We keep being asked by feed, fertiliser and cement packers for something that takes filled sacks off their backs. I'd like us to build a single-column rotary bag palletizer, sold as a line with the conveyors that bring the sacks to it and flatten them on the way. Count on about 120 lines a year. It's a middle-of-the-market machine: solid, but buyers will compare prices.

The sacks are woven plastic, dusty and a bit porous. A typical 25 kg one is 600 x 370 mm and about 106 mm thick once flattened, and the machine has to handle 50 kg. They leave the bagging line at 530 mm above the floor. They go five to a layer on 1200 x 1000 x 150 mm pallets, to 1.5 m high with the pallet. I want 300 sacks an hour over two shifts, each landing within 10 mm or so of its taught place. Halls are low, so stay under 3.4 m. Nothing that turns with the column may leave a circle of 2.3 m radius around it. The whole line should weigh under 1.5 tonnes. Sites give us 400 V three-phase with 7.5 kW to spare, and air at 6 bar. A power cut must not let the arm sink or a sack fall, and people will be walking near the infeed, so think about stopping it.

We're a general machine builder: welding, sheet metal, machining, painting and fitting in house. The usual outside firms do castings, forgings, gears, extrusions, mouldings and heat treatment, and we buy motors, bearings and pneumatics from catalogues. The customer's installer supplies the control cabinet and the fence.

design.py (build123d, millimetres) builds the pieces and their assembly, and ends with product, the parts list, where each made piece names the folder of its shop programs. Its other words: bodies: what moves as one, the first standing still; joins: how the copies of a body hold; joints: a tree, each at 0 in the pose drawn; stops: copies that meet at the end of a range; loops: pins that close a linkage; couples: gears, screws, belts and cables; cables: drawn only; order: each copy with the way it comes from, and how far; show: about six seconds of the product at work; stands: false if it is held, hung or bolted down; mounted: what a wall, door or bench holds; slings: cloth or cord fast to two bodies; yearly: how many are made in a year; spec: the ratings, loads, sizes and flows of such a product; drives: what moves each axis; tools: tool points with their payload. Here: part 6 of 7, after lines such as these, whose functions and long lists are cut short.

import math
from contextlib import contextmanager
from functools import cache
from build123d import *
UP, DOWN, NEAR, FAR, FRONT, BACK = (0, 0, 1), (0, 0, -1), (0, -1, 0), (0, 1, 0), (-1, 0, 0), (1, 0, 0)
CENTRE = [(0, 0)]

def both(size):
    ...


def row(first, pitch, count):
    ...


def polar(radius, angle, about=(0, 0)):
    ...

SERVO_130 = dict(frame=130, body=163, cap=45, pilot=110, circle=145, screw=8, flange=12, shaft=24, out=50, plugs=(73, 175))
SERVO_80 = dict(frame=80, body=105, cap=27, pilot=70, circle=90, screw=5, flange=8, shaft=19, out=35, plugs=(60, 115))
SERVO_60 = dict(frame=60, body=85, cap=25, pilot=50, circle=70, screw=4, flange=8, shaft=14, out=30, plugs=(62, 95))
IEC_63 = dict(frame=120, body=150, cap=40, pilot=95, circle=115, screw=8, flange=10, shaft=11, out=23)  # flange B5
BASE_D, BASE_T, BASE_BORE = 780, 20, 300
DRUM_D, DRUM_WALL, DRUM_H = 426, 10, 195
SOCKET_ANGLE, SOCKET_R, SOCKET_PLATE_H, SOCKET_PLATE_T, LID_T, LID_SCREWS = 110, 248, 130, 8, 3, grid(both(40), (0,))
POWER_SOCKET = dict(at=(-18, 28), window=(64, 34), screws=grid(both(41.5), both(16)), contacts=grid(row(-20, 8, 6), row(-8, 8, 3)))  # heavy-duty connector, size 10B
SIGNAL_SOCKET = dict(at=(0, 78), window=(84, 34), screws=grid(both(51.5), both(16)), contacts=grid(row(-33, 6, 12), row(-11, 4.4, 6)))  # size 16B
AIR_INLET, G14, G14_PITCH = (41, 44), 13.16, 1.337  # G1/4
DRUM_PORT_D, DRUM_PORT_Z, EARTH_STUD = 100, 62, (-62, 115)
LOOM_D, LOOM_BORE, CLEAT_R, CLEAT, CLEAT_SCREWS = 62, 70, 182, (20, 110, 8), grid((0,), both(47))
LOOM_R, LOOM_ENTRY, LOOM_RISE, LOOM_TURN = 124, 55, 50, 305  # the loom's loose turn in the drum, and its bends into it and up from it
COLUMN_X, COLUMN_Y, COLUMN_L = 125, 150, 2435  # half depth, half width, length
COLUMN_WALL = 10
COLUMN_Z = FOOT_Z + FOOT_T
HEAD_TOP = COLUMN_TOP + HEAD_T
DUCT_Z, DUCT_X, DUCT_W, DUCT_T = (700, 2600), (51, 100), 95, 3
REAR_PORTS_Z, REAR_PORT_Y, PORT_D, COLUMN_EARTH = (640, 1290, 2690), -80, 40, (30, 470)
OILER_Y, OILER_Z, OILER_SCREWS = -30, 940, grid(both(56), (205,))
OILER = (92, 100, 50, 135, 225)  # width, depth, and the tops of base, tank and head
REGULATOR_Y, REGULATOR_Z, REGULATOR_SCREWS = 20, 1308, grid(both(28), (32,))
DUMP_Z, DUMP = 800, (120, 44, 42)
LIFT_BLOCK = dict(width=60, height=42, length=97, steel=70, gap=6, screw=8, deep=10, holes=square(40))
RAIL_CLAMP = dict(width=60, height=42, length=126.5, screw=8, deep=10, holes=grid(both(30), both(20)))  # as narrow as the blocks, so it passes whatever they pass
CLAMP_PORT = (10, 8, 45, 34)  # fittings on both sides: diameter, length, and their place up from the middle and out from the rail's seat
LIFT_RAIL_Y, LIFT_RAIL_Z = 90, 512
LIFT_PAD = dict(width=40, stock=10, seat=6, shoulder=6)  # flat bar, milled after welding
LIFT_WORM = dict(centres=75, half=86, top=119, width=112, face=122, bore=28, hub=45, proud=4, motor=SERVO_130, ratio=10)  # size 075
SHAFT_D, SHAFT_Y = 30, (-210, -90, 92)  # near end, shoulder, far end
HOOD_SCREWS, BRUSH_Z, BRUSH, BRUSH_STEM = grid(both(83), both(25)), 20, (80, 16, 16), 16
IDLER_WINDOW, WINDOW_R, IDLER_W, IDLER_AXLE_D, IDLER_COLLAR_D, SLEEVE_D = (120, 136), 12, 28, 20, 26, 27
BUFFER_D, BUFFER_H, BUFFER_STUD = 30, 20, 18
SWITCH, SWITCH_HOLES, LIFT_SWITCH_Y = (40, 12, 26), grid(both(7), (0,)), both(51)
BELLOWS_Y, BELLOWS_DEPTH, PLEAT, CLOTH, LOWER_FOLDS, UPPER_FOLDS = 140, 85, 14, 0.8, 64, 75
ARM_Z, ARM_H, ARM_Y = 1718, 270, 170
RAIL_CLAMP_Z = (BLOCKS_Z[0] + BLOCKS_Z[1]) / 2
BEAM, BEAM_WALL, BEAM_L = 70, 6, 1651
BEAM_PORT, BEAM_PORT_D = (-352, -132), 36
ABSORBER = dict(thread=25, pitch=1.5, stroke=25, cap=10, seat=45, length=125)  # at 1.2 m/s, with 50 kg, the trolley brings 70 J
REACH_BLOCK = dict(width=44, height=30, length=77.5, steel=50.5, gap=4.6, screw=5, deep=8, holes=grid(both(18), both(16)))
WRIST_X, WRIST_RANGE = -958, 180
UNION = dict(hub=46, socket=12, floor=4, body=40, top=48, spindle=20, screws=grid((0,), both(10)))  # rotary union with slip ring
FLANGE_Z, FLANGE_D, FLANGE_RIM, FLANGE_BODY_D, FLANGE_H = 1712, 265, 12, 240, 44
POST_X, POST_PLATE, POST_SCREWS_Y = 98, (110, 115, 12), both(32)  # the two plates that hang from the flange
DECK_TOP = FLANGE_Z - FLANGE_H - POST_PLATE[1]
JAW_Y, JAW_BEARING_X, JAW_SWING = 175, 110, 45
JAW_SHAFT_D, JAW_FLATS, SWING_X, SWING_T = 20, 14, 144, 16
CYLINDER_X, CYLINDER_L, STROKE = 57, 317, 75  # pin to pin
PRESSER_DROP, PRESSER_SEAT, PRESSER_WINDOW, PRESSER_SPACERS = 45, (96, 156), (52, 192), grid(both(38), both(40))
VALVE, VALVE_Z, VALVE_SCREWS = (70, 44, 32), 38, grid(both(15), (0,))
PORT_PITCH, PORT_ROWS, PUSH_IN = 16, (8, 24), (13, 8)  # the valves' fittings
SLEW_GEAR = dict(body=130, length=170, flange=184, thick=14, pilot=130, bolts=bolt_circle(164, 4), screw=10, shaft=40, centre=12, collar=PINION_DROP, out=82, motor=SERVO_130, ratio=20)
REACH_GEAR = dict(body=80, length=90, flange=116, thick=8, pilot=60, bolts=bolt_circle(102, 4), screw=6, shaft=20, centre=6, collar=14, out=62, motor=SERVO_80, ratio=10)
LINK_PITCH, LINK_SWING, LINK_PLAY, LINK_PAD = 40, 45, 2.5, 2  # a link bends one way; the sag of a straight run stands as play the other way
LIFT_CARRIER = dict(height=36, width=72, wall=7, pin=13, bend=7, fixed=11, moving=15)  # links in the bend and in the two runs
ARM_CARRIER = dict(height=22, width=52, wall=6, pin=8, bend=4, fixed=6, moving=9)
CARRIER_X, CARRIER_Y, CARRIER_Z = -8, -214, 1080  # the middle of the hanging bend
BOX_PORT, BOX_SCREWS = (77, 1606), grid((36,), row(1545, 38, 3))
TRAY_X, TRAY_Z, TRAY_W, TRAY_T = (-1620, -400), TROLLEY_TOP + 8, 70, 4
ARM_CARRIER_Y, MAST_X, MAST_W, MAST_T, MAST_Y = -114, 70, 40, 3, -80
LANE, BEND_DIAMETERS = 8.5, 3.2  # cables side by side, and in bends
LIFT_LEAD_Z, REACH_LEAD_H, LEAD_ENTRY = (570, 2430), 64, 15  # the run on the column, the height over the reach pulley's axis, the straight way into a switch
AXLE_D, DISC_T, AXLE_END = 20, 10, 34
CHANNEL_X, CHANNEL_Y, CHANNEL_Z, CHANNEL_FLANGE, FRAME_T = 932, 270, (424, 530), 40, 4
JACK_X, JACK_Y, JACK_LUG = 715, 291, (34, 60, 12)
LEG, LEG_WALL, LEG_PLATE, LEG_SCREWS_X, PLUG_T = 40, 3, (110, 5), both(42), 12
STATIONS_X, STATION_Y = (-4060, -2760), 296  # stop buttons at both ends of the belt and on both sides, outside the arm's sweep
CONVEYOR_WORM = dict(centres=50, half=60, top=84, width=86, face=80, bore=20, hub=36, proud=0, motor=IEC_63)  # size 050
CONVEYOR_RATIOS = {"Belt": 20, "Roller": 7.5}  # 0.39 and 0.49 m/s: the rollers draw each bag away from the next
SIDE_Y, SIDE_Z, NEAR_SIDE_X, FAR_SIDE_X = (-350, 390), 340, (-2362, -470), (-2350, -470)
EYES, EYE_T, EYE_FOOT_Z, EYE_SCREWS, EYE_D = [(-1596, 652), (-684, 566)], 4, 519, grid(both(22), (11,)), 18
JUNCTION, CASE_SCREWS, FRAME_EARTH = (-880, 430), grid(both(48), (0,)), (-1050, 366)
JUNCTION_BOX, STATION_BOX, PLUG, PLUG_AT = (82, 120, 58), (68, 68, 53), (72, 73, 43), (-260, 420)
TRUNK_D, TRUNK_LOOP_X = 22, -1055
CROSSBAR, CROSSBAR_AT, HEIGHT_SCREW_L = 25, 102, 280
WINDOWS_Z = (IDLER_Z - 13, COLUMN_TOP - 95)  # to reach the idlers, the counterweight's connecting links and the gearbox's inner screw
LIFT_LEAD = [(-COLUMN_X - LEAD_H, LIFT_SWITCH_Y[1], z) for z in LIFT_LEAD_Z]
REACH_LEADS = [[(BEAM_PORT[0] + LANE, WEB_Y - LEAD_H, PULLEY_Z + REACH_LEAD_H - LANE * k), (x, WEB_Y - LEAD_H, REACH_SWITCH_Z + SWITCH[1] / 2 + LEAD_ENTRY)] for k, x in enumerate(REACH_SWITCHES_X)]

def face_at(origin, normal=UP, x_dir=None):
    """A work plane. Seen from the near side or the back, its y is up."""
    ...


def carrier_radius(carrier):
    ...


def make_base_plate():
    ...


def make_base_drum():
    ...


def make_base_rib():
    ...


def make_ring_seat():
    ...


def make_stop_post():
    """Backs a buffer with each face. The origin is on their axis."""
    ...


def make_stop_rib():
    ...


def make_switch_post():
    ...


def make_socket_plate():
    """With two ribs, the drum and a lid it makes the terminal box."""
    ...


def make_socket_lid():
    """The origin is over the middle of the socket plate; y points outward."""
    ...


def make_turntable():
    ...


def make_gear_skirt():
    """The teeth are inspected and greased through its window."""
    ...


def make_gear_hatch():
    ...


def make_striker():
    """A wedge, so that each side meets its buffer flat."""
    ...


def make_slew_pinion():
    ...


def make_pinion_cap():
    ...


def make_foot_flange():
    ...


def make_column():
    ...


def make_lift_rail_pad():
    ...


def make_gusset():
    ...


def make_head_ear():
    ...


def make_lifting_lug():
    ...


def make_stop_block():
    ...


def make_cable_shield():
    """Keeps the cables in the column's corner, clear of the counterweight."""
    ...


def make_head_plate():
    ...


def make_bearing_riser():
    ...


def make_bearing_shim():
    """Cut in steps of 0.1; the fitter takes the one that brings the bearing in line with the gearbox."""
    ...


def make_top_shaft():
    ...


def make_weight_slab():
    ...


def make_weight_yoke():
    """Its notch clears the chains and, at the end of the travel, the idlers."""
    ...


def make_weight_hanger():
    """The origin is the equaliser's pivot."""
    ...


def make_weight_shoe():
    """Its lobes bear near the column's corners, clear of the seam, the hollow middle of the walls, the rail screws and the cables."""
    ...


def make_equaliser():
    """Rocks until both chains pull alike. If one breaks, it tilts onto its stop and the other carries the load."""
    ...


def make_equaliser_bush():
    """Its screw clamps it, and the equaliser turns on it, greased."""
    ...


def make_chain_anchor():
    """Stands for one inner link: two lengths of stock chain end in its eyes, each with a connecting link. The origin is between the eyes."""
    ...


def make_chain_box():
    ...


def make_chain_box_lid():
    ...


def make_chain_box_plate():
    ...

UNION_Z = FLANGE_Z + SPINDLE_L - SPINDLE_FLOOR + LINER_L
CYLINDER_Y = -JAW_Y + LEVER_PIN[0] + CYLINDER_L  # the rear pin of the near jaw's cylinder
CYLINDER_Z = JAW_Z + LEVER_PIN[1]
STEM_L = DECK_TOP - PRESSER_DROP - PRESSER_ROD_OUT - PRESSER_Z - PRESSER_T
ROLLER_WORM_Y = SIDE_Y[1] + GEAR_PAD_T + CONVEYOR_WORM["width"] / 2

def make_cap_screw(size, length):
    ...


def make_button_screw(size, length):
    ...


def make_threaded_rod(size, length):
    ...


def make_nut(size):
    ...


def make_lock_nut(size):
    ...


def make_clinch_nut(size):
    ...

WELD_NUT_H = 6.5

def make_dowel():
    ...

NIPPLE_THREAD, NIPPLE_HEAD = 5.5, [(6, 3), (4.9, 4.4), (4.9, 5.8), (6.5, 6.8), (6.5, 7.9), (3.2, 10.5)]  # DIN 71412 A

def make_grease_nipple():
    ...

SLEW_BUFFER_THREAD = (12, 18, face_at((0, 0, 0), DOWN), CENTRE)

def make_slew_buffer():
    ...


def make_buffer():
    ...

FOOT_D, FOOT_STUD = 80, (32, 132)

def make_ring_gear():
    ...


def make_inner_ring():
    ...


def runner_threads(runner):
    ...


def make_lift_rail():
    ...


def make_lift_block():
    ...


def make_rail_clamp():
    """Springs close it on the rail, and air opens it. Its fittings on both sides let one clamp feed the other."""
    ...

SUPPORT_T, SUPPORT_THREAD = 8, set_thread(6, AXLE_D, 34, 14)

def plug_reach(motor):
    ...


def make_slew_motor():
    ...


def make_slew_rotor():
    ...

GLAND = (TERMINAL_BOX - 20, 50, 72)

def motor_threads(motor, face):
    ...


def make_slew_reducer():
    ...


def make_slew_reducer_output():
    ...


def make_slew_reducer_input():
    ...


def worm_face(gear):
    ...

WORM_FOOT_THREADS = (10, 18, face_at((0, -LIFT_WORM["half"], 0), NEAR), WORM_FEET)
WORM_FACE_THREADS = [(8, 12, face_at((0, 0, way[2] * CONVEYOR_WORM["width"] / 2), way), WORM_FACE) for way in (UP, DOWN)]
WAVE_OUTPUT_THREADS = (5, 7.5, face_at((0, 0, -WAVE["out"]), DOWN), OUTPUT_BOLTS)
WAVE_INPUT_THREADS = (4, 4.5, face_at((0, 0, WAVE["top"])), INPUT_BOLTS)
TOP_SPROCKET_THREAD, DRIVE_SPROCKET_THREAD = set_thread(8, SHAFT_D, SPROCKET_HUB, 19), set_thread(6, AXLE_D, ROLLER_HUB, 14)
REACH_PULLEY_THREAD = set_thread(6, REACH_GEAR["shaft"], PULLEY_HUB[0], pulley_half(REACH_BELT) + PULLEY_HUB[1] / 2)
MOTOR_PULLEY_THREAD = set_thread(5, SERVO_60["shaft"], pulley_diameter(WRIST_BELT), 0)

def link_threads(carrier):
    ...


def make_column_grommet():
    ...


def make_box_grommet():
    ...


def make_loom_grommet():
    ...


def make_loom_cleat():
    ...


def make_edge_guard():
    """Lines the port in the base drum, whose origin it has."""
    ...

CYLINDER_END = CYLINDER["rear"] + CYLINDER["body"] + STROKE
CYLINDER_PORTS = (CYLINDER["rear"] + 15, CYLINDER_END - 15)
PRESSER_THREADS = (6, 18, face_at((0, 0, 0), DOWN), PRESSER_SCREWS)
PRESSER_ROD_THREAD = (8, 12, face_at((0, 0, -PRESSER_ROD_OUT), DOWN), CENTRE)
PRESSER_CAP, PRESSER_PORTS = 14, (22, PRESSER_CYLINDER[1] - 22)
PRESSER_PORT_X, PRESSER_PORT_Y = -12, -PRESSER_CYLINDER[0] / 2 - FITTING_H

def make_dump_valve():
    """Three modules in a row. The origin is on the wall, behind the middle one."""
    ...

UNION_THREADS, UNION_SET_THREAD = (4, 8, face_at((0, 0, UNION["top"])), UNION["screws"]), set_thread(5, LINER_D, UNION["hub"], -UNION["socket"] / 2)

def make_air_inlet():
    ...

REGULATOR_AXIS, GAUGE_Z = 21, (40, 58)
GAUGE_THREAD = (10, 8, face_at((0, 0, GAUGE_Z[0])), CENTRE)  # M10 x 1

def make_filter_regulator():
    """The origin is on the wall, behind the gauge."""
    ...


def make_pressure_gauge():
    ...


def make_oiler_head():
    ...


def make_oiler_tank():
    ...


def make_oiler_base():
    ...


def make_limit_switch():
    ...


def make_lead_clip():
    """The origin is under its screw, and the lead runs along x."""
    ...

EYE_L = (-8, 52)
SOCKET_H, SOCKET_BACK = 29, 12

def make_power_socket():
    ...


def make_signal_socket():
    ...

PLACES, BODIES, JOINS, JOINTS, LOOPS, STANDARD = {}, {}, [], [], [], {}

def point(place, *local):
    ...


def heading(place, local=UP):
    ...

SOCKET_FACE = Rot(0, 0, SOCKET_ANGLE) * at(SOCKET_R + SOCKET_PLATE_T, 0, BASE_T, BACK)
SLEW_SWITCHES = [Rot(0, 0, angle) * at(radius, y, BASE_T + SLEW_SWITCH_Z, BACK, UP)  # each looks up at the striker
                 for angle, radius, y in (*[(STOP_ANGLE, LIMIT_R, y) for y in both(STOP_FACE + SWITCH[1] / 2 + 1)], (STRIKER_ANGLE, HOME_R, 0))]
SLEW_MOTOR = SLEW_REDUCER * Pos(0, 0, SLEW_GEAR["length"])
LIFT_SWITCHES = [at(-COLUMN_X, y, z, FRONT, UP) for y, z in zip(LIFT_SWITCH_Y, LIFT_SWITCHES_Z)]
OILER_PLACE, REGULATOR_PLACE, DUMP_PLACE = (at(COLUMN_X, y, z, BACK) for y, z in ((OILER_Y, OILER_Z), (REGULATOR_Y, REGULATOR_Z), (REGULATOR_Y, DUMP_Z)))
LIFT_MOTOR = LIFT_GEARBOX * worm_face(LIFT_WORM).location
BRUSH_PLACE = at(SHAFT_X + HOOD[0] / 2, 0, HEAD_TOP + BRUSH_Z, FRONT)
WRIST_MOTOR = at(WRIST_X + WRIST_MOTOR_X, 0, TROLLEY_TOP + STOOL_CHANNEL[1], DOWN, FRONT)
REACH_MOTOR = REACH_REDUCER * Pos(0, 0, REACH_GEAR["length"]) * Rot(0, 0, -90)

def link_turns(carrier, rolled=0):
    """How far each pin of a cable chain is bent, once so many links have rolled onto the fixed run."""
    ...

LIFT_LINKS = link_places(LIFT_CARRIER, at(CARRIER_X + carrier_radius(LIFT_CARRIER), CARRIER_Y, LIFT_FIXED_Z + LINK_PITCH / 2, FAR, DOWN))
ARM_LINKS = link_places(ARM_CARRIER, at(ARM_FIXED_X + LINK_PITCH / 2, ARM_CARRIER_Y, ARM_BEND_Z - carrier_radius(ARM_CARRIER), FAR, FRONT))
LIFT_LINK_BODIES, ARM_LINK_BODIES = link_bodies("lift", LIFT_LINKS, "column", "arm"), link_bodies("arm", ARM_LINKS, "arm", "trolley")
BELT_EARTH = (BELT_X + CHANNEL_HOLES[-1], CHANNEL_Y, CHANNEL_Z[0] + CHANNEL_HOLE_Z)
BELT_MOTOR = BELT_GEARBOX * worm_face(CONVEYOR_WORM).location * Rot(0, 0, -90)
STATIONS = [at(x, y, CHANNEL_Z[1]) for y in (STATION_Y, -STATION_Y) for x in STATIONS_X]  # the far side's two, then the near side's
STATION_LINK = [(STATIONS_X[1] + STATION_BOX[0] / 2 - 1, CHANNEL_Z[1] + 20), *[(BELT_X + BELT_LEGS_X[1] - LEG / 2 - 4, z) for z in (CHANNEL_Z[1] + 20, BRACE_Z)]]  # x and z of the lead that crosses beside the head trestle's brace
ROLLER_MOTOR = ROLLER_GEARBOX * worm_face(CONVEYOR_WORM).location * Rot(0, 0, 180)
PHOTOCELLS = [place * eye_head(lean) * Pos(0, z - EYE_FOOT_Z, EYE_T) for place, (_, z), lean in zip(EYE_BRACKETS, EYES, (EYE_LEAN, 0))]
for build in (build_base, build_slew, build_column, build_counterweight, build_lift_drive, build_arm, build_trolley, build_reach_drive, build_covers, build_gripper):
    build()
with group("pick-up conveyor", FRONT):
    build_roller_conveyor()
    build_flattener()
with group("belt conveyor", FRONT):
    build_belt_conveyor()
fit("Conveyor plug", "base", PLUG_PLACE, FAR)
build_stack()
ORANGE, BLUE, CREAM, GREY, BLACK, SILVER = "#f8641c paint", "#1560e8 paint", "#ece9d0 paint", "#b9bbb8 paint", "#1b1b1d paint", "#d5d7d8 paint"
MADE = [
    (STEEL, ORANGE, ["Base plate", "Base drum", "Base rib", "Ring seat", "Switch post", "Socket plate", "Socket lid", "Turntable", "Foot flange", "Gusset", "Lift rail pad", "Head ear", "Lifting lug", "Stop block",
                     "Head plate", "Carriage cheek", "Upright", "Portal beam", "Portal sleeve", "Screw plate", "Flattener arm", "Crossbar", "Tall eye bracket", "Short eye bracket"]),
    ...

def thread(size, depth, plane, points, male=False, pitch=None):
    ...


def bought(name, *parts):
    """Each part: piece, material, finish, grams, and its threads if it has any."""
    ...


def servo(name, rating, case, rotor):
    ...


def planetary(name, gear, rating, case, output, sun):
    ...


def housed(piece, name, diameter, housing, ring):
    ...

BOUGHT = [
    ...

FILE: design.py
    servo("Lift", "130 flange, 400 V 3.1 kW 8 A, 15 Nm, 2000 rpm, spring-applied brake 24 V 20 Nm", 12400, 3600),
    servo("Reach", "80 flange, 230 V 750 W 4.5 A, 2.4 Nm, 3000 rpm, spring-applied brake 24 V 3.2 Nm", 2700, 800),
    servo("Wrist", "60 flange, 230 V 400 W 2.8 A, 1.27 Nm, 3000 rpm", 1000, 350),
    planetary("Slew", SLEW_GEAR, "600 Nm", 11800, 5800, 400),
    planetary("Reach", REACH_GEAR, "50 Nm", 1600, 900, 200),
    bought("worm gearbox size 075, 10:1, hollow shaft 28, servo flange 130, 230 Nm, 3 kN radial",
           ("Lift gearbox", "aluminium", SILVER, 5400, WORM_FOOT_THREADS, motor_threads(SERVO_130, worm_face(LIFT_WORM))),
           ("Lift worm wheel", "bronze", "steel", 2500), ("Lift worm", "steel", "steel", 1500), ("Gearbox seal", "steel", "black rubber", 40)),
    *[bought(f"worm gearbox size 050, {ratio}:1, hollow shaft 25 with keyed sleeve to 20, flange IEC 63 B5",
             (f"{name} gearbox", "aluminium", SILVER, 2100, *WORM_FACE_THREADS, motor_threads(IEC_63, worm_face(CONVEYOR_WORM))),
             (f"{name} worm wheel", "bronze", "steel", 900), (f"{name} worm", "steel", "steel", 500)) for name, ratio in CONVEYOR_RATIOS.items()],
    bought("three-phase motor IEC 63 B5, 400 V 0.25 kW 0.8 A, 1400 rpm", ("Conveyor motor", "aluminium", SILVER, 3400), ("Fan cowl", "steel", BLACK, 130), ("Conveyor rotor", "steel", "steel", 1200)),
    bought("hollow strain wave reducer size 32, 80:1, with crossed-roller output bearing, 118 Nm",
           ("Wave housing", "steel", "steel", 1900), ("Flexspline", "steel", "steel", 1700, WAVE_OUTPUT_THREADS), ("Wave generator", "steel", "steel", 600, WAVE_INPUT_THREADS)),
    bought("profile rail 30, 2080 long", ("Lift rail", "steel", "steel", 9300)),
    bought("ball carriage for profile rail 30, with wipers and grease nipple, 38.7 kN", ("Lift block", "steel", "steel", 900, runner_threads(LIFT_BLOCK))),
    bought("clamp for profile rail 30, narrow, spring-applied, opened by air at 5.5 bar, 1.8 kN, with push-in fittings and plug", ("Rail clamp", "steel", "steel", 1600, runner_threads(RAIL_CLAMP))),
    bought("profile rail 20, 1320 long", ("Reach rail", "steel", "steel", 2910)),
    bought("ball carriage for profile rail 20, with wipers and grease nipple, 17.8 kN", ("Reach block", "steel", "steel", 300, runner_threads(REACH_BLOCK))),
    housed("Top pillow block", "pedestal bearing unit UCP206, shaft 30, bolts 121 apart", SHAFT_D, 1160, 140),
    housed("Jaw pillow block", "pedestal bearing unit UCP204, shaft 20, bolts 95 apart", JAW_SHAFT_D, 588, 72),
    housed("Square flange unit", "flange bearing unit UCF204, shaft 20, bolts 64 square", AXLE_D, 538, 72),
    housed("Oval flange unit", "flange bearing unit UCFL204, shaft 20, bolts 90 apart", AXLE_D, 388, 72),
    bought("flanged shaft support, shaft 20, bolts 48 apart", ("Shaft support", "aluminium", "aluminium", 50, SUPPORT_THREAD)),
    bought("flanged composite bush 12 x 14 x 12, flange 20", ("Guide bush", "steel", "tin-plated steel", 5)),
    bought("sprocket 12B-1, 15 teeth, bore 30, keyway 8, hardened teeth", ("Top sprocket", "steel", "blackened steel", 1000, TOP_SPROCKET_THREAD)),
    bought("idler sprocket 12B-1, 15 teeth, on ball bearings, bore 20", ("Idler sprocket", "steel", "blackened steel", 700), ("Sprocket sleeve", "steel", "steel", 70)),
    bought("roller chain 12B-1, 29 kN, from a matched pair: lengths of 125 and 139 links, and four connecting links", ("Lift chain", "steel", "blackened steel", 5900)),
    bought("sprocket 08B-1, 12 teeth, bore 20, keyway 6", ("Drive sprocket", "steel", "blackened steel", 160, DRIVE_SPROCKET_THREAD)),
    bought("roller chain 08B-1, 294 links, with connecting link", ("Roller chain", "steel", "blackened steel", 2600)),
    bought("conveyor roller ball bearing head for tube 50, seat 47.5, axle 15", ("Bearing head", "steel", "zinc steel", 90)),
    bought("conveyor roller sprocket head 08B-1, 12 teeth, with ball bearings, for tube 50, seat 47.5, axle 15", ("Sprocket head", "steel", "blackened steel", 320)),
    bought("timing pulley HTD 8M, 32 teeth, 30 wide, bore 20, keyway 6", ("Reach pulley", "aluminium", "aluminium", 490, REACH_PULLEY_THREAD)),
    bought("idler timing pulley HTD 8M, 32 teeth, 30 wide, on ball bearings, bore 12", ("Tip pulley", "aluminium", "aluminium", 420), ("Pulley sleeve", "steel", "steel", 120)),
    bought("timing belt HTD 8M, 30 wide, endless, 3232 long, steel cords", ("Reach belt", "rubber", "black rubber", 560)),
    bought("belt clamp plate HTD 8M, 30 wide", ("Belt clamp", "aluminium", "aluminium", 95)),
    bought("timing pulley HTD 5M, 40 teeth, 15 wide, bore 14, keyway 5", ("Motor pulley", "aluminium", "aluminium", 160, MOTOR_PULLEY_THREAD)),
    bought("timing pulley HTD 5M, 40 teeth, 15 wide, without flanges, bore 36, six bolt holes", ("Wave pulley", "aluminium", "aluminium", 110)),
    bought("timing belt HTD 5M, 15 wide, endless, 450 long", ("Wrist belt", "rubber", "black rubber", 26)),
    bought("PVC conveyor belt, 500 wide, 3 thick, 4382 long, spliced in place", ("Conveyor belt", "rubber", "#9aa09f plastic", 7400)),
    bought("cable chain 30 x 58, pitch 40, least radius 52, openable, with strain-relief end links", ("Lift link", "PA6-GF30", "black plastic", 32), ("Lift end link", "PA6-GF30", "black plastic", 32, link_threads(LIFT_CARRIER)),
           ("Link pin", "PA6", "#f7e9a0 plastic", 1)),
    bought("cable chain 16 x 40, pitch 40, least radius 52, openable, with strain-relief end links", ("Arm link", "PA6-GF30", "black plastic", 19), ("Arm foot link", "PA6-GF30", "black plastic", 19),
           ("Arm end link", "PA6-GF30", "black plastic", 19, link_threads(ARM_CARRIER))),
    bought(f"pleated way cover 280 x 85, {LOWER_FOLDS} folds, with end frames", ("Lower bellows", "fabric", "#202022 fabric", 520)),
    bought(f"pleated way cover 280 x 85, {UPPER_FOLDS} folds, with end frames", ("Upper bellows", "fabric", "#202022 fabric", 560)),
    bought("rubber grommet for hole 40, wall 10", ("Column grommet", "rubber", "black rubber", 5)),
    bought("rubber grommet for hole 40, wall 17", ("Box grommet", "rubber", "black rubber", 6)),
    bought("rubber grommet for hole 36, wall 6", ("Beam grommet", "rubber", "black rubber", 3)),
    bought("rubber grommet for hole 32, wall 15", ("Trolley grommet", "rubber", "black rubber", 4)),
    bought("split rubber grommet with strain relief for hole 70, wall 20", ("Loom grommet", "rubber", "black rubber", 12)),
    bought("cable cleat for a bundle of 60, with rubber liner", ("Loom cleat", "PA6-GF30", "black plastic", 110)),
    bought("rubber grommet strip for wall 10, cut to 315", ("Edge guard", "rubber", "black rubber", 14)),
    bought("ISO 15552 air cylinder 50 x 75, 1178 N at 6 bar, with rear clevis MP2 and rod clevis, flow controls with pilot check valves and bleed buttons, and reed switches",
           ("Jaw cylinder", "aluminium", "aluminium", 1250), ("Jaw piston", "steel", "blackened steel", 820)),
    bought("ISO 21287 compact air cylinder 32 x 125, 483 N at 6 bar, with flow controls", ("Presser cylinder", "aluminium", "aluminium", 430, PRESSER_THREADS), ("Presser piston", "steel", "chrome", 110, PRESSER_ROD_THREAD)),
    bought("ribbed rubber strip 24 x 5, NBR 60 Shore A, cut to 400", ("Presser facing", "rubber", "black rubber", 55)),
    bought("manifold of two solenoid valves 5/3, exhaust centre, 24 V 1 W a coil, with six push-in fittings, silencers and plug", ("Jaw valves", "aluminium", "#3a3c3e paint", 380)),
    bought("solenoid valve 5/3, exhaust centre, 24 V 1 W a coil, on a sub-base with three push-in fittings, silencers and plug", ("Presser valve", "aluminium", "#3a3c3e paint", 290)),
    bought("air shut-off unit G1/4: lockable 3/2 hand valve, soft-start and dump valve 24 V 2 W, pressure switch, two outlets, silencers and bracket", ("Dump valve", "aluminium", GREY, 750)),
    bought("rotary union for one air line, tube 8, with slip ring of 12 ways, 24 V 2 A", ("Union body", "aluminium", "aluminium", 130, UNION_THREADS), ("Union rotor", "steel", "steel", 190, UNION_SET_THREAD)),
    bought("bulkhead push-in fitting G1/4, tube 8", ("Air inlet", "brass", "chrome", 40, (G14, 12, Plane.XY, CENTRE, True, G14_PITCH))),
    bought("air filter regulator G1/4, 0 to 10 bar, with gauge and bracket", ("Filter regulator", "aluminium", GREY, 330, (*GAUGE_THREAD, False, 1)), ("Pressure gauge", "ABS", "black plastic", 60, (10, 7, *GAUGE_THREAD[2:], True, 1))),
    bought("automatic lubrication pump 24 V 15 W, 0.5 litre", ("Oiler head", "ABS", "#9d9fa2 plastic", 1100), ("Oiler tank", "PC", "#d9a62e plastic", 600), ("Oiler base", "ABS", "black plastic", 150)),
    bought("flat chain oiling brush 80 wide, stem M10, for tube 4", ("Chain brush", "PA6", "black plastic", 22, (10, BRUSH_STEM, Plane.XY, CENTRE, True))),
    bought("polyurethane buffer 30 x 20, stud M8", ("Buffer", "rubber", "black rubber", 30, (8, BUFFER_STUD, Plane.XY, CENTRE, True))),
    bought("cellular polyurethane crane buffer 100 x 50, 690 J, tapped M12", ("Slew buffer", "rubber", "black rubber", 400, SLEW_BUFFER_THREAD)),
    bought("hydraulic shock absorber M25 x 1.5, stroke 25, 100 J, with cap and lock nut",
           ("Shock absorber", "steel", "blackened steel", 330, (ABSORBER["thread"], ABSORBER["length"] - ABSORBER["seat"], Plane.XY.offset(-ABSORBER["seat"]), CENTRE, True, ABSORBER["pitch"]))),
    bought("grease nipple M6, DIN 71412 A, straight", ("Grease nipple", "steel", "zinc steel", 3, (6, NIPPLE_THREAD, Plane.XY, CENTRE, True))),
    bought("levelling foot M16 x 100, base 80", ("Levelling foot", "steel", "zinc steel", 330, (16, FOOT_STUD[1] - FOOT_STUD[0], face_at((0, 0, FOOT_STUD[1])), CENTRE, True))),
    bought("inductive proximity switch 40 x 26 x 12, 24 V PNP, 5 mm on all metals, M8 plug", ("Limit switch", "PBT-GF30", "#e0b020 plastic", 30)),
    bought("moulded P-clip for cable 4, band 10 x 1.2, hole 4.4", ("Lead clip", "PA6", "black plastic", 0.55)),
    bought("photocell M18 x 1 with background suppression, 24 V PNP, 400 mm, M12 plug", ("Photocell", "PBT-GF30", "black plastic", 45, (EYE_D, -EYE_L[0], Plane.XY, CENTRE, True, 1))),
    bought("heavy-duty connector size 10B, bulkhead housing with keyed insert, 18 poles and earth, 500 V 16 A", ("Power socket", "aluminium", GREY, 210)),
    bought("heavy-duty connector size 16B, screened bulkhead housing with keyed insert, 72 poles and earth, 250 V 10 A", ("Signal socket", "aluminium", GREY, 260)),
    bought("junction box IP65 with terminals 500 V 10 A and cable glands", ("Junction box", "PC", "light grey plastic", 380)),
    bought("emergency stop button in a box with mounting ears, 2 NC, 24 V", ("Stop station", "PC", "yellow plastic", 150), ("Stop button", "PC", "red plastic", 40)),
    bought("heavy-duty connector size 10B, hood with keyed insert, 500 V 16 A", ("Conveyor plug", "aluminium", GREY, 260)),
    bought("square weld nut DIN 928 M8", ("Weld nut", "steel", CREAM, 7, (8, WELD_NUT_H, face_at((0, 0, WELD_NUT_H)), CENTRE))),
    bought("large washer M6, 25 x 1.5", ("End washer", "steel", "zinc steel", 5)),
    bought("clevis pin 16 x 38 with groove, hardened", ("Clevis pin", "steel", "zinc steel", 70)),
    bought("clevis pin 12 x 66 with groove, hardened", ("Rear pin", "steel", "zinc steel", 65)),
    {"E clip": {"bought": "DIN6799 12"}, "Rear clip": {"bought": "DIN6799 9"}, "Dowel": {"bought": "ISO2338 8x40"}},
]
PROPS = [
    bought("plastic pallet 1200 x 1000", ("Pallet", "HDPE", "#1256f0 plastic", 16000)),
    bought("red woven sack, filled, 25 kg", ("Red bag", "PP", "#e8302e plastic", 25000)),
    bought("white woven sack, filled, 25 kg", ("White bag", "PP", "#e4e4ea plastic", 25000)),
]

PIECES = {name: {"folder": name.lower().replace(" ", "_"), "material": material, "finish": finish} for material, finish, names in MADE for name in names}
PIECES.update({piece: entry for entries in BOUGHT for piece, entry in entries.items()})
PIECES.update({piece: {**entry, "prop": True} for entries in PROPS for piece, entry in entries.items()})
PIECES.update(STANDARD)
PIECES["Leg plug"]["threads"] = thread(16, PLUG_T, face_at((0, 0, PLUG_T)), CENTRE)
PIECES["Jack lug"]["threads"] = thread(12, JACK_LUG[2], face_at((JACK_Y - CHANNEL_Y, 0, JACK_LUG[2])), CENTRE)
PIECES["Crossbar"]["threads"] = thread(12, CROSSBAR, face_at((0, CROSSBAR / 2, 0), FAR), CENTRE)
PIECES["Presser stem"]["threads"] = thread(8, 14, face_at((0, 0, STEM_L)), CENTRE)


# ======== Cables and hoses

POWER, SIGNAL, EARTH, AIR, OIL = "black rubber", "dark grey rubber", "green plastic", "#30343c plastic", "#e8e0c0 plastic"


def on(body, *corners):
    return [(body, Vector(*corner), None) for corner in corners]


def cable(diameter, finish, *runs):
    """Straight runs, with bends of a little over three diameters."""
    stations, through = [station for run in runs for station in run], []
    for k, (body, here, way) in enumerate(stations):
        before = (here - stations[k - 1][1]).normalized() if k else None
        after = (stations[k + 1][1] - here).normalized() if k + 1 < len(stations) else None
        if way is not None or before is None or after is None:
            marks = [(here, next(w for w in (way, before, after) if w is not None))]
        else:
            tangent = BEND_DIAMETERS * diameter * math.tan(math.radians(before.get_angle(after) / 2)) + 1
            marks = [(here - before * tangent, before), (here + after * tangent, after)]
        through += [[body, [round(v, 2) for v in mark], [round(v, 4) for v in way]] for mark, way in marks]
    return {"d": diameter, "finish": finish, "through": through}


def in_links(places, bodies, inward, across):
    return [(body, (place * Pos(LINK_PITCH / 2, inward, across)).position, Vector(*heading(place, BACK))) for place, body in zip(places, bodies)]


def on_socket_plate(x, y, behind):
    return point(SOCKET_FACE, x, y, -behind)


def loom_way():
    """The loom's middle line in plan, as points and headings: from its cleat, nearly once round inside the drum, and in toward the slew axis."""
    def arc(centre, radius, start, end, steps):
        return [(polar(radius, angle, centre), angle + math.copysign(90, end - start)) for angle in row(start, (end - start) / steps, steps + 1)]

    meets, leaves = SOCKET_ANGLE - math.degrees(math.asin(LOOM_ENTRY / (LOOM_R + LOOM_ENTRY))), SOCKET_ANGLE - LOOM_TURN
    inward = (LOOM_R ** 2 - LOOM_RISE ** 2) / (2 * LOOM_R)
    return ([(polar(CLEAT_R + CLEAT[0] / 2, SOCKET_ANGLE), SOCKET_ANGLE + 180)] + arc(polar(LOOM_R + LOOM_ENTRY, meets), LOOM_ENTRY, SOCKET_ANGLE + 90, meets + 180, 2)
            + arc((0, 0), LOOM_R, meets, leaves, 6)[1:] + arc(polar(LOOM_R - inward, leaves), inward, leaves, leaves - 180 + math.degrees(math.atan2(LOOM_RISE, inward)), 3)[1:])


def in_loom(across, up):
    """Between the cleat and the foot flange's grommet lie 1.08 m, so the slew twists the loom by 155 degrees a metre at most."""
    stations, level = [], BASE_T + DRUM_PORT_Z
    for middle, angle in loom_way():
        stations.append(("base", Vector(*polar(across, angle - 90, middle), level + up), Vector(*polar(1, angle))))
    x, y = polar(-up, angle, polar(across, angle - 90))
    return [*stations, ("base", Vector(x, y, level + LOOM_RISE), Vector(UP)), *on("column", (x, y, COLUMN_Z + 24))]


POWER_IN, SIGNAL_IN, AIR_IN = (POWER_SOCKET["at"], (-8, -24)), (SIGNAL_SOCKET["at"], (-4, 4)), (AIR_INLET, (25, -7))  # on the socket plate, and in the loom


def from_base(inlet, x, y, lane=None):
    """From a contact at the back of the socket plate, along the loom, and on to a lane in the column's corner."""
    start = ("base", Vector(*on_socket_plate(*pin(inlet, x, y), SOCKET_BACK)), Vector(*heading(SOCKET_FACE, DOWN)))
    return [start, *in_loom(inlet[1][0] + x, inlet[1][1] + y), *(on("column", (*lane, COLUMN_Z + 140)) if lane else [])]


def pin(inlet, x, y):
    return inlet[0][0] + x, inlet[0][1] + y


def plug_end(place, sizes, k, out=0):
    return point(place, 0, -plug_reach(sizes) - out, sizes["plugs"][k])


def chain_lane(i, j):
    return BOX_PORT[0] + 3 + LANE * i, -107 + LANE * j


def to_arm(i, j):
    """From the column's corner through the lift's cable chain and the near beam. i and j, from -1 to 1, are the place in the chain."""
    (x, y), z, across = chain_lane(i, j), BOX_PORT[1] + LANE * j, -15 * j
    inward, level = CARRIER_X + carrier_radius(LIFT_CARRIER) - x, ARM_Z + BEAM / 2 - LANE * i
    return (on("column", (x, y, z), (x, CARRIER_Y + across, z)) + in_links(LIFT_LINKS, LIFT_LINK_BODIES, inward, across)
            + on("arm", (2 * CARRIER_X - x, CARRIER_Y + across, level), (-158 - LANE * j, -145 - LANE * j, level), above_beam(i, j, level)))


def above_beam(i, j, z):
    return BEAM_PORT[0] + LANE * i, BEAM_PORT[1] - LANE * j, z


def to_trolley(i, j, across):
    z = ARM_LINKS[0].position.Z
    return to_arm(i, j) + on("arm", above_beam(i, j, z), (TRAY_X[1] - 80, ARM_CARRIER_Y + across, z)) + in_links(ARM_LINKS, ARM_LINK_BODIES, 0, across)


def at_wrist(body, *corners):
    return on(body, *[(WRIST_X + x, y, z) for x, y, z in corners])


def to_reach_motor(k, i, j):
    top = plug_end(REACH_MOTOR, SERVO_80, k, 30)
    return to_arm(i, j) + on("arm", above_beam(i, j, top[2]), top, plug_end(REACH_MOTOR, SERVO_80, k))


def to_reach_switch(k, i, j):
    """Over the trolley's way at the root, and in clips along the far web."""
    start, (x, y, z) = REACH_LEADS[k]
    return to_arm(i, j) + on("arm", above_beam(i, j, start[2]), start, (x, y, z), (x, y, z - LEAD_ENTRY))


def to_wrist_motor(k, i, j, across):
    x, y, z = plug_end(WRIST_MOTOR, SERVO_60, k, 24 + 7 * k)
    return to_trolley(i, j, across) + on("trolley", (x, ARM_CARRIER_Y + across, MAST_Z), (x, y, MAST_Z - 60), (x, y, z), plug_end(WRIST_MOTOR, SERVO_60, k))


def to_union(i, j, across, y):
    """On to the side of the rotary union's body."""
    turn, z = 124 - across, UNION_Z + UNION["top"] - 10
    return (to_trolley(i, j, across) + at_wrist("trolley", (turn, ARM_CARRIER_Y + across, MAST_Z), (turn, y, MAST_Z), (80, y, MAST_Z), (42, y, z))
            + at_wrist("trolley", (math.sqrt(UNION["body"] ** 2 / 4 - y * y), y, z)))


def from_union(x, y, window_y, z):
    """From the union's rotor down the hollow wrist at x and y, and toward the window of the post on that side."""
    side = math.copysign(1, x)
    return at_wrist("gripper", (x, y, UNION_Z), (x, y, FLANGE_Z - 24), (side * 46, window_y, FLANGE_Z - 24), (side * 74, window_y, z))


def hose(*corners):
    return cable(6, AIR, at_wrist("gripper", (*corners[0][:2], VALVE_TOP), *corners))


def round_the_drum(switch, past, lane, angles, end):
    """A slew switch's lead: round its post, and through the ribs' corners."""
    x, y, z = point(switch, -SWITCH[0] / 2, 0, SWITCH[2] / 2)
    radius, level, way = DRUM_D / 2 + lane[0], BASE_T + lane[1], math.copysign(90, angles[1] - angles[0])
    arc = [("base", Vector(*polar(radius, angle), level), Vector(*polar(1, angle + way))) for angle in angles]
    return cable(4, SIGNAL, on("base", (x, y, z), (x, y, level), (*polar(math.hypot(x, y) - 4, past), level), arc[0][1] - arc[0][2] * 28), arc,
                 on("base", on_socket_plate(end[0], lane[1], 32), on_socket_plate(*end, 32), on_socket_plate(*end, SOCKET_BACK)))


def to_lift_switch(switch, contact, clipped):
    """Out of the idlers' window; the upper switch's lead goes on in clips, between the chain and the runner blocks."""
    x, y, z = point(switch, -SWITCH[0] / 2, 0, SWITCH[2] / 2)
    level = WINDOWS_Z[0] + IDLER_WINDOW[1] / 2 - 5
    return cable(4, SIGNAL, from_base(SIGNAL_IN, contact, 0), on("column", (-20, y, COLUMN_Z + 90), (-20, y, level), (x, y, level), *clipped, (x, y, z - LEAD_ENTRY), (x, y, z)))


def to_junction(start, out, side, z):
    """From a gland or plug on the far side of the conveyors into a side of the junction box."""
    y = SIDE_Y[1] + 40
    return on("base", start, out, (*out[:2], z), (JUNCTION[0] + side * 110, y, z), (JUNCTION[0] + side * (JUNCTION_BOX[0] / 2 - 1), y, z))


MAST_Z, HOSE_Z, VALVE_TOP = ARM_LINKS[-1].position.Z, CYLINDER_Z + 42, DECK_TOP + VALVE_Z + VALVE[1] - 28 + PUSH_IN[1]
INNER_ROW, OUTER_ROW = (POST_X + POST_PLATE[2] / 2 + z for z in PORT_ROWS)
LOW_PORT_Z, HIGH_PORT_Z = (DECK_TOP - PRESSER_DROP + z for z in PRESSER_PORTS)
PAST_POST_Y = -72  # the presser's upper hose bends clear of the post's edge
REAR_PORT, FRONT_PORT = (CYLINDER_Y - z for z in CYLINDER_PORTS)
SLEW_PORT_Z, AIR_PORT_Z, HEAD_PORT_Z = REAR_PORTS_Z
REGULATOR_X, TRUNK_Y = COLUMN_X + REGULATOR_AXIS + 7, PLUG_AT[1]
CLAMP_X, CLAMP_HOSE_Z = -COLUMN_X - LIFT_PAD["seat"] - CLAMP_PORT[3], ARM_Z + RAIL_CLAMP_Z + CLAMP_PORT[2]
CLAMP_HALF, CLAMP_LANE, CLAMP_WAY = RAIL_CLAMP["width"] / 2 + CLAMP_PORT[1], (-1, -1.7), (COLUMN_X + DUMP[2] / 2, 98)  # half width over the fittings, place in the cable chain, x outside and inside the column

CABLES = [
    # protective earth, from the power socket to its stud, and on past the slewing ring to the column
    cable(4, EARTH, on("base", *[on_socket_plate(*pin(POWER_IN, -26, -8), behind) for behind in (SOCKET_BACK, 27)], *[on_socket_plate(EARTH_STUD[0] + 8, EARTH_STUD[1], behind) for behind in (27, SOCKET_PLATE_T)])),
    cable(4, EARTH, on("base", *[on_socket_plate(EARTH_STUD[0], EARTH_STUD[1] + 8, behind) for behind in (SOCKET_PLATE_T, 23)], on_socket_plate(-18, 96, 23), on_socket_plate(-17, 84, 45)), in_loom(-17, 16),
          on("column", *[(x, COLUMN_EARTH[0], COLUMN_EARTH[1] - 7) for x in (20, COLUMN_X - COLUMN_WALL)])),
    # slew motor with its brake, and its encoder
    cable(10, POWER, from_base(POWER_IN, 22, 8, (86, -74)), on("column", (86, -74, SLEW_PORT_Z), (190, -74, SLEW_PORT_Z), (230, -150, 563), plug_end(SLEW_MOTOR, SERVO_130, 0, 47), plug_end(SLEW_MOTOR, SERVO_130, 0))),
    cable(7, SIGNAL, from_base(SIGNAL_IN, 22, 8, (86, -87)), on("column", (86, -87, SLEW_PORT_Z), (160, -87, SLEW_PORT_Z), (220, -140, 665), plug_end(SLEW_MOTOR, SERVO_130, 1, 37), plug_end(SLEW_MOTOR, SERVO_130, 1))),
    # lift motor with its brake, and its encoder
    cable(10, POWER, from_base(POWER_IN, 10, 8, (62, -74)), on("column", (62, -74, HEAD_PORT_Z), (152, -74, HEAD_PORT_Z), (152, -135, HEAD_TOP), plug_end(LIFT_MOTOR, SERVO_130, 0, 24), plug_end(LIFT_MOTOR, SERVO_130, 0))),
    cable(7, SIGNAL, from_base(SIGNAL_IN, 13, 8, (62, -87)), on("column", (62, -87, HEAD_PORT_Z), (143, -87, HEAD_PORT_Z), (143, -155, HEAD_TOP + 10), plug_end(LIFT_MOTOR, SERVO_130, 1, 20), plug_end(LIFT_MOTOR, SERVO_130, 1))),
    # reach motor with its brake, encoder and limit switches
    cable(8, POWER, from_base(POWER_IN, 0, 8, chain_lane(-1, 0)), to_reach_motor(0, -1, 0)),
    cable(6, SIGNAL, from_base(SIGNAL_IN, 5, 8, chain_lane(-1, 1)), to_reach_motor(1, -1, 1)),
    cable(4, SIGNAL, from_base(SIGNAL_IN, 22, 0, chain_lane(1, -1)), to_reach_switch(0, 1, -1)),
    cable(4, SIGNAL, from_base(SIGNAL_IN, 16, 0, chain_lane(1, 1)), to_reach_switch(1, 1, 1)),
    # wrist motor and encoder
    cable(7, POWER, from_base(POWER_IN, -9, 8, chain_lane(0, -1)), to_wrist_motor(0, 0, -1, 15)),
    cable(6, SIGNAL, from_base(SIGNAL_IN, -3, 8, chain_lane(-1, -1)), to_wrist_motor(1, -1, -1, 7)),
    # the gripper's valves and the cylinders' reed switches, by way of the slip ring
    *[cable(5, SIGNAL, from_base(SIGNAL_IN, 3 + 6 * i, 0, chain_lane(i, 0)), to_union(i, 0, -6 * i, 7 * i - 10)) for i in (0, 1)],
    *[cable(5, SIGNAL, from_union(4 * side, 8 * side, 8 * side, HOSE_Z + 10), at_wrist("gripper", *[(120 * side, y * side, z) for y, z in ((8, HOSE_Z + 10), (47, HOSE_Z + 10), (47, DECK_TOP + VALVE_Z + 40))]))
      for side in (-1, 1)],
    *[cable(3, SIGNAL, at_wrist("gripper", *[(side * x, side * y, CYLINDER_Z - 20) for x, y in ((83, CYLINDER_END - CYLINDER_Y), (83, 80), (120, 80), (120, 63))])) for side in (-1, 1)],
    # lift and slew limit switches, and the slew's home switch
    *[to_lift_switch(*lead) for lead in zip(LIFT_SWITCHES, (-4, -10), ([], LIFT_LEAD))],
    round_the_drum(SLEW_SWITCHES[0], 66, (2.5, 6), (74, 92), pin(SIGNAL_IN, -32, -8)),
    round_the_drum(SLEW_SWITCHES[1], 78, (6, 2.5), (86, 92), pin(SIGNAL_IN, -37, -8)),
    round_the_drum(SLEW_SWITCHES[2], 244, (4, 4), (232, 210, 190, 170, 150, 128), pin(SIGNAL_IN, 21, -8)),
    # lubrication pump, and its line to the lift chains
    cable(5, SIGNAL, from_base(SIGNAL_IN, -16, 0, (74, -70)), on("column", (74, -70, AIR_PORT_Z - 6), (175, -70, AIR_PORT_Z - 6), (175, -70, OILER_Z + OILER[4]))),
    cable(4, OIL, on("column", (145, -68, OILER_Z + OILER[4]), (145, -68, AIR_PORT_Z + 4), (98, -68, AIR_PORT_Z + 4), (98, -65, HEAD_PORT_Z), (142, -65, HEAD_PORT_Z), (142, 0, HEAD_TOP + BRUSH_Z), point(BRUSH_PLACE, 0, 0, -BRUSH_STEM))),
    # dump valve and pressure switch
    cable(5, SIGNAL, from_base(SIGNAL_IN, -22, 0, (96, -80)), on("column", (96, -80, SLEW_PORT_Z - 11), (140, -80, SLEW_PORT_Z - 11), (178, -50, SLEW_PORT_Z + 30), *[point(DUMP_PLACE, -DUMP[0] / 3, y, DUMP[2] + 11) for y in (-60, -15)])),
    # air: inlet, regulator, dump valve, rotary union, the jaws' valves, and on to the presser's valve
    cable(8, AIR, from_base(AIR_IN, 0, 0, (74, -84)), on("column", (74, -84, AIR_PORT_Z + 8), (REGULATOR_X, -84, AIR_PORT_Z + 8), (REGULATOR_X, REGULATOR_Y - 20, AIR_PORT_Z + 8))),
    cable(8, AIR, on("column", *[(REGULATOR_X, REGULATOR_Y + y, z) for y, z in ((20, AIR_PORT_Z + 8), (92, AIR_PORT_Z + 8), (92, DUMP_Z), (DUMP[0] / 2, DUMP_Z))])),
    cable(8, AIR, on("column", (REGULATOR_X, REGULATOR_Y - DUMP[0] / 2, DUMP_Z), (REGULATOR_X, -82, DUMP_Z), (REGULATOR_X, -82, SLEW_PORT_Z + 11), (84, -82, SLEW_PORT_Z + 11), (*chain_lane(0, 1), DUCT_Z[0] + 40)),
          to_union(0, 1, -14, 7)),
    # the rail clamps' own line, from the dump valve to the near clamp, and on to the far one
    cable(4, AIR, on("column", point(DUMP_PLACE, -DUMP[0] / 3, -DUMP[1] / 2, DUMP[2] / 2), (CLAMP_WAY[0], REGULATOR_Y - DUMP[0] / 3, SLEW_PORT_Z + 9), *[(x, -70, SLEW_PORT_Z + 9) for x in CLAMP_WAY],
                             (CLAMP_WAY[1], -70, SLEW_PORT_Z + 60), (CLAMP_WAY[1], chain_lane(*CLAMP_LANE)[1], DUCT_Z[0] + 60), (*chain_lane(*CLAMP_LANE), DUCT_Z[0] + 120)),
          to_arm(*CLAMP_LANE)[:-1], on("arm", (CLAMP_X, -150, CLAMP_HOSE_Z - 58), (CLAMP_X, -150, CLAMP_HOSE_Z), (CLAMP_X, -LIFT_RAIL_Y - CLAMP_HALF, CLAMP_HOSE_Z))),
    cable(4, AIR, on("arm", *[(CLAMP_X, y, CLAMP_HOSE_Z) for y in both(LIFT_RAIL_Y - CLAMP_HALF)])),
    cable(8, AIR, from_union(4, 0, 0, HOSE_Z + 4), at_wrist("gripper", (OUTER_ROW, 0, HOSE_Z + 4), (OUTER_ROW, 0, VALVE_TOP))),
    hose((INNER_ROW, 0, HOSE_Z - 6), (INNER_ROW, 90, HOSE_Z + 18), (-OUTER_ROW, 90, HOSE_Z + 18), (-OUTER_ROW, PORT_PITCH, HOSE_Z + 18), (-OUTER_ROW, PORT_PITCH, VALVE_TOP)),
    # valves to cylinders
    hose((INNER_ROW, -PORT_PITCH, HOSE_Z), (INNER_ROW, -REAR_PORT, HOSE_Z), (CYLINDER_X + 7, -REAR_PORT, HOSE_Z)),
    hose((INNER_ROW, PORT_PITCH, HOSE_Z), (CYLINDER_X + 7, -FRONT_PORT, HOSE_Z)),
    hose((OUTER_ROW, -PORT_PITCH, HOSE_Z + 8), (OUTER_ROW, -75, HOSE_Z + 8), (-CYLINDER_X, -75, HOSE_Z), (-CYLINDER_X, FRONT_PORT - 7, HOSE_Z)),
    hose((OUTER_ROW, PORT_PITCH, HOSE_Z), (OUTER_ROW, REAR_PORT, HOSE_Z), (7 - CYLINDER_X, REAR_PORT, HOSE_Z)),
    hose((-INNER_ROW, -PORT_PITCH, HIGH_PORT_Z), (-INNER_ROW, PAST_POST_Y, HIGH_PORT_Z), *[(PRESSER_PORT_X, y, HIGH_PORT_Z) for y in (PAST_POST_Y, PRESSER_PORT_Y)]),
    hose((-OUTER_ROW, -PORT_PITCH, HOSE_Z + 20), (-OUTER_ROW, -88, HOSE_Z + 20), (PRESSER_PORT_X, -88, HOSE_Z + 20), *[(PRESSER_PORT_X, y, LOW_PORT_Z) for y in (-88, PRESSER_PORT_Y)]),
    # conveyors: both frames' earths, motors, and the trunk from there
    *[cable(4, EARTH, to_junction((x + 10, y, z), (x + 10, SIDE_Y[1] + 40, z), -1, level)) for x, y, z, level in ((*BELT_EARTH, 378), (FRAME_EARTH[0], SIDE_Y[1], FRAME_EARTH[1], 398))],
    cable(9, POWER, to_junction(point(BELT_MOTOR, *GLAND), point(BELT_MOTOR * Pos(0, 34), *GLAND), -1, JUNCTION[1] + 42)),
    cable(9, POWER, on("base", point(ROLLER_MOTOR, *GLAND), point(ROLLER_MOTOR * Pos(0, 34), *GLAND), (-640, ROLLER_WORM_Y + GLAND[0], 543), (JUNCTION[0], TRUNK_Y, 543), (JUNCTION[0], TRUNK_Y, JUNCTION[1] + JUNCTION_BOX[1] / 2 - 1))),
    *[cable(5, SIGNAL, to_junction(point(cell, 0, 0, EYE_L[1]), point(cell, 0, 0, EYE_L[1] + 20), side, JUNCTION[1] + 51)) for cell, side in zip(PHOTOCELLS, (-1, 1))],
    *[cable(7, SIGNAL, on("base", *[point(place, way * (STATION_BOX[0] / 2 - 1), side * 20, 20) for place, way in zip(pair, (1, -1))])) for side, pair in ((1, STATIONS[:2]), (-1, STATIONS[2:]))],
    cable(7, SIGNAL, on("base", *[(x, -STATION_Y - 24, z) for x, z in STATION_LINK], *[(x, STATION_Y + 24, z) for x, z in STATION_LINK[::-1]])),
    cable(7, SIGNAL, to_junction(*[point(STATIONS[1], 0, y, 20) for y in (STATION_BOX[1] / 2 - 1, SIDE_Y[1] + 40 - STATION_Y)], -1, JUNCTION[1])),
    cable(TRUNK_D, POWER, on("base", (JUNCTION[0], TRUNK_Y, JUNCTION[1] - JUNCTION_BOX[1] / 2 + 1), (JUNCTION[0], TRUNK_Y, 260), (TRUNK_LOOP_X, TRUNK_Y, TRUNK_D / 2 + 1), (PLUG_AT[0] - 25, TRUNK_Y, PLUG[2] / 2))),
]



def rolled(carrier, travel):
    whole, share = divmod(travel / (2 * LINK_PITCH), 1)
    return [round(before + share * (after - before) - drawn, 3) for drawn, before, after in zip(*(link_turns(carrier, k) for k in (0, whole, whole + 1)))]


def run_axis(axis, marks, seconds, **others):
    carrier, bodies, sign = (LIFT_CARRIER, LIFT_LINK_BODIES, -1) if axis == "lift" else (ARM_CARRIER, ARM_LINK_BODIES, 1)
    steps, whole = [], marks[-1] - marks[0]
    for start, end in zip(marks, marks[1:]):
        lying = carrier["fixed"] + min(sign * start, sign * end) / (2 * LINK_PITCH)
        hinges = {body: after for k, (body, before, after) in enumerate(zip(bodies[1:-1], rolled(carrier, sign * start), rolled(carrier, sign * end))) if k < lying or after != before}
        moves = {name: round(a + (b - a) * (end - marks[0]) / whole, 2) for name, (a, b) in others.items()}
        steps.append({"move": {axis: end, **moves, **hinges}, "seconds": round(seconds * (end - start) / whole, 2), "steady": True})
    return steps


PICK_REACH, DOWN_TO_PICK = -15, [0, -240, -480, -640, -760]
OUT_TO_DROP, DOWN_TO_DROP, DROP_SLEW, DROP_WRIST = [80, 160, 240, 320, 360], [0, -160], 110, 160
SHOW = [
    *run_axis("reach", [0, PICK_REACH], 0.8, **{"head drum": (0, 330), "roller drive": (0, 880)}),
    *run_axis("lift", DOWN_TO_PICK, 1),
    {"move": {"near jaw": JAW_SWING, "far jaw": JAW_SWING, "presser": 41}, "seconds": 0.5},
    *run_axis("lift", DOWN_TO_PICK[::-1], 1, presser=(41, 69)),
    *run_axis("reach", [PICK_REACH, *OUT_TO_DROP], 1.5, slew=(0, DROP_SLEW), wrist=(0, DROP_WRIST)),
    *run_axis("lift", DOWN_TO_DROP, 0.4),
    {"move": {"near jaw": 0, "far jaw": 0, "presser": 0}, "seconds": 0.5},
    *run_axis("lift", DOWN_TO_DROP[::-1], 0.4),
    *run_axis("reach", [*OUT_TO_DROP[::-1], 0], 1.5, slew=(DROP_SLEW, 0), wrist=(DROP_WRIST, 0)),
]


if __name__ == "__main__":
    assembly = Compound(children=[
        *[place * make_base_plate() for place in PLACES["Base plate"]],  # Base plate
        *[place * make_base_drum() for place in PLACES["Base drum"]],  # Base drum
        *[place * make_base_rib() for place in PLACES["Base rib"]],  # Base rib
        *[place * make_socket_plate() for place in PLACES["Socket plate"]],  # Socket plate
        *[place * make_ring_seat() for place in PLACES["Ring seat"]],  # Ring seat
        *[place * make_stop_post() for place in PLACES["Stop post"]],  # Stop post
        *[place * make_stop_rib() for place in PLACES["Stop rib"]],  # Stop rib
        *[place * make_switch_post() for place in PLACES["Switch post"]],  # Switch post
        *[place * make_edge_guard() for place in PLACES["Edge guard"]],  # Edge guard
        *[place * make_loom_cleat() for place in PLACES["Loom cleat"]],  # Loom cleat
        *[place * make_cap_screw(6, 20) for place in PLACES["Cap screw M6x20"]],  # Cap screw M6x20
        *[place * make_power_socket() for place in PLACES["Power socket"]],  # Power socket
        *[place * make_cap_screw(4, 10) for place in PLACES["Cap screw M4x10"]],  # Cap screw M4x10
        *[place * make_signal_socket() for place in PLACES["Signal socket"]],  # Signal socket
        *[place * make_nut(6) for place in PLACES["Nut M6"]],  # Nut M6
        *[place * make_air_inlet() for place in PLACES["Air inlet"]],  # Air inlet
        *[place * make_socket_lid() for place in PLACES["Socket lid"]],  # Socket lid
        *[place * make_threaded_rod(12, 55) for place in PLACES["Threaded rod M12x55"]],  # Threaded rod M12x55
        *[place * make_limit_switch() for place in PLACES["Limit switch"]],  # Limit switch
        *[place * make_cap_screw(4, 35) for place in PLACES["Cap screw M4x35"]],  # Cap screw M4x35
        *[place * make_slew_buffer() for place in PLACES["Slew buffer"]],  # Slew buffer
        *[place * make_dowel() for place in PLACES["Dowel"]],  # Dowel
        *[place * make_ring_gear() for place in PLACES["Ring gear"]],  # Ring gear
        *[place * make_inner_ring() for place in PLACES["Inner ring"]],  # Inner ring
        *[place * make_cap_screw(12, 55) for place in PLACES["Cap screw M12x55"]],  # Cap screw M12x55
        *[place * make_turntable() for place in PLACES["Turntable"]],  # Turntable
        *[place * make_gear_skirt() for place in PLACES["Gear skirt"]],  # Gear skirt
        *[place * make_clinch_nut(4) for place in PLACES["Clinch nut M4"]],  # Clinch nut M4
        *[place * make_striker() for place in PLACES["Striker"]],  # Striker
        *[place * make_cap_screw(12, 35) for place in PLACES["Cap screw M12x35"]],  # Cap screw M12x35
        *[place * make_grease_nipple() for place in PLACES["Grease nipple"]],  # Grease nipple
        *[place * make_slew_reducer() for place in PLACES["Slew reducer"]],  # Slew reducer
        *[place * make_slew_reducer_output() for place in PLACES["Slew reducer output"]],  # Slew reducer output
        *[place * make_slew_reducer_input() for place in PLACES["Slew reducer input"]],  # Slew reducer input
        *[place * make_slew_pinion() for place in PLACES["Slew pinion"]],  # Slew pinion
        *[place * make_pinion_cap() for place in PLACES["Pinion cap"]],  # Pinion cap
        *[place * make_cap_screw(12, 30) for place in PLACES["Cap screw M12x30"]],  # Cap screw M12x30
        *[place * make_cap_screw(10, 35) for place in PLACES["Cap screw M10x35"]],  # Cap screw M10x35
        *[place * make_slew_motor() for place in PLACES["Slew motor"]],  # Slew motor
        *[place * make_slew_rotor() for place in PLACES["Slew rotor"]],  # Slew rotor
        *[place * make_cap_screw(8, 25) for place in PLACES["Cap screw M8x25"]],  # Cap screw M8x25
        *[place * make_gear_hatch() for place in PLACES["Gear hatch"]],  # Gear hatch
        *[place * make_cap_screw(4, 8) for place in PLACES["Cap screw M4x8"]],  # Cap screw M4x8
        *[place * make_foot_flange() for place in PLACES["Foot flange"]],  # Foot flange
        *[place * make_column() for place in PLACES["Column"]],  # Column
        *[place * make_gusset() for place in PLACES["Gusset"]],  # Gusset
        *[place * make_head_ear() for place in PLACES["Head ear"]],  # Head ear
        *[place * make_lifting_lug() for place in PLACES["Lifting lug"]],  # Lifting lug
        *[place * make_lift_rail_pad() for place in PLACES["Lift rail pad"]],  # Lift rail pad
        *[place * make_stop_block() for place in PLACES["Stop block"]],  # Stop block
        *[place * make_cable_shield() for place in PLACES["Cable shield"]],  # Cable shield
        *[place * make_clinch_nut(6) for place in PLACES["Clinch nut M6"]],  # Clinch nut M6
        *[place * make_button_screw(6, 20) for place in PLACES["Button screw M6x20"]],  # Button screw M6x20
        *[place * make_cap_screw(6, 10) for place in PLACES["Cap screw M6x10"]],  # Cap screw M6x10
        *[place * make_loom_grommet() for place in PLACES["Loom grommet"]],  # Loom grommet
        *[place * make_cap_screw(16, 40) for place in PLACES["Cap screw M16x40"]],  # Cap screw M16x40
        *[place * make_lift_rail() for place in PLACES["Lift rail"]],  # Lift rail
        *[place * make_cap_screw(8, 30) for place in PLACES["Cap screw M8x30"]],  # Cap screw M8x30
        *[place * make_lift_block() for place in PLACES["Lift block"]],  # Lift block
        *[place * make_rail_clamp() for place in PLACES["Rail clamp"]],  # Rail clamp
        *[place * make_buffer() for place in PLACES["Buffer"]],  # Buffer
        *[place * make_lead_clip() for place in PLACES["Lead clip"]],  # Lead clip
        *[place * make_column_grommet() for place in PLACES["Column grommet"]],  # Column grommet
        *[place * make_chain_box_plate() for place in PLACES["Chain box plate"]],  # Chain box plate
        *[place * make_chain_box() for place in PLACES["Chain box"]],  # Chain box
        *[place * make_chain_box_lid() for place in PLACES["Chain box lid"]],  # Chain box lid
        *[place * make_button_screw(5, 12) for place in PLACES["Button screw M5x12"]],  # Button screw M5x12
        *[place * make_box_grommet() for place in PLACES["Box grommet"]],  # Box grommet
        *[place * make_oiler_head() for place in PLACES["Oiler head"]],  # Oiler head
        *[place * make_oiler_tank() for place in PLACES["Oiler tank"]],  # Oiler tank
        *[place * make_oiler_base() for place in PLACES["Oiler base"]],  # Oiler base
        *[place * make_cap_screw(6, 12) for place in PLACES["Cap screw M6x12"]],  # Cap screw M6x12
        *[place * make_filter_regulator() for place in PLACES["Filter regulator"]],  # Filter regulator
        *[place * make_pressure_gauge() for place in PLACES["Pressure gauge"]],  # Pressure gauge
        *[place * make_dump_valve() for place in PLACES["Dump valve"]],  # Dump valve
        *[place * make_weight_yoke() for place in PLACES["Weight yoke"]],  # Weight yoke
        *[place * make_weight_shoe() for place in PLACES["Weight shoe"]],  # Weight shoe
        *[place * make_weight_slab() for place in PLACES["Weight slab"]],  # Weight slab
        *[place * make_weight_hanger() for place in PLACES["Weight hanger"]],  # Weight hanger
        *[place * make_equaliser() for place in PLACES["Equaliser"]],  # Equaliser
        *[place * make_chain_anchor() for place in PLACES["Chain anchor"]],  # Chain anchor
        *[place * make_equaliser_bush() for place in PLACES["Equaliser bush"]],  # Equaliser bush
        *[place * make_threaded_rod(12, 605) for place in PLACES["Threaded rod M12x605"]],  # Threaded rod M12x605
        *[place * make_lock_nut(12) for place in PLACES["Lock nut M12"]],  # Lock nut M12
        *[place * make_head_plate() for place in PLACES["Head plate"]],  # Head plate
        *[place * make_bearing_shim() for place in PLACES["Bearing shim"]],  # Bearing shim
        *[place * make_bearing_riser() for place in PLACES["Bearing riser"]],  # Bearing riser
        *[place * make_top_shaft() for place in PLACES["Top shaft"]],  # Top shaft
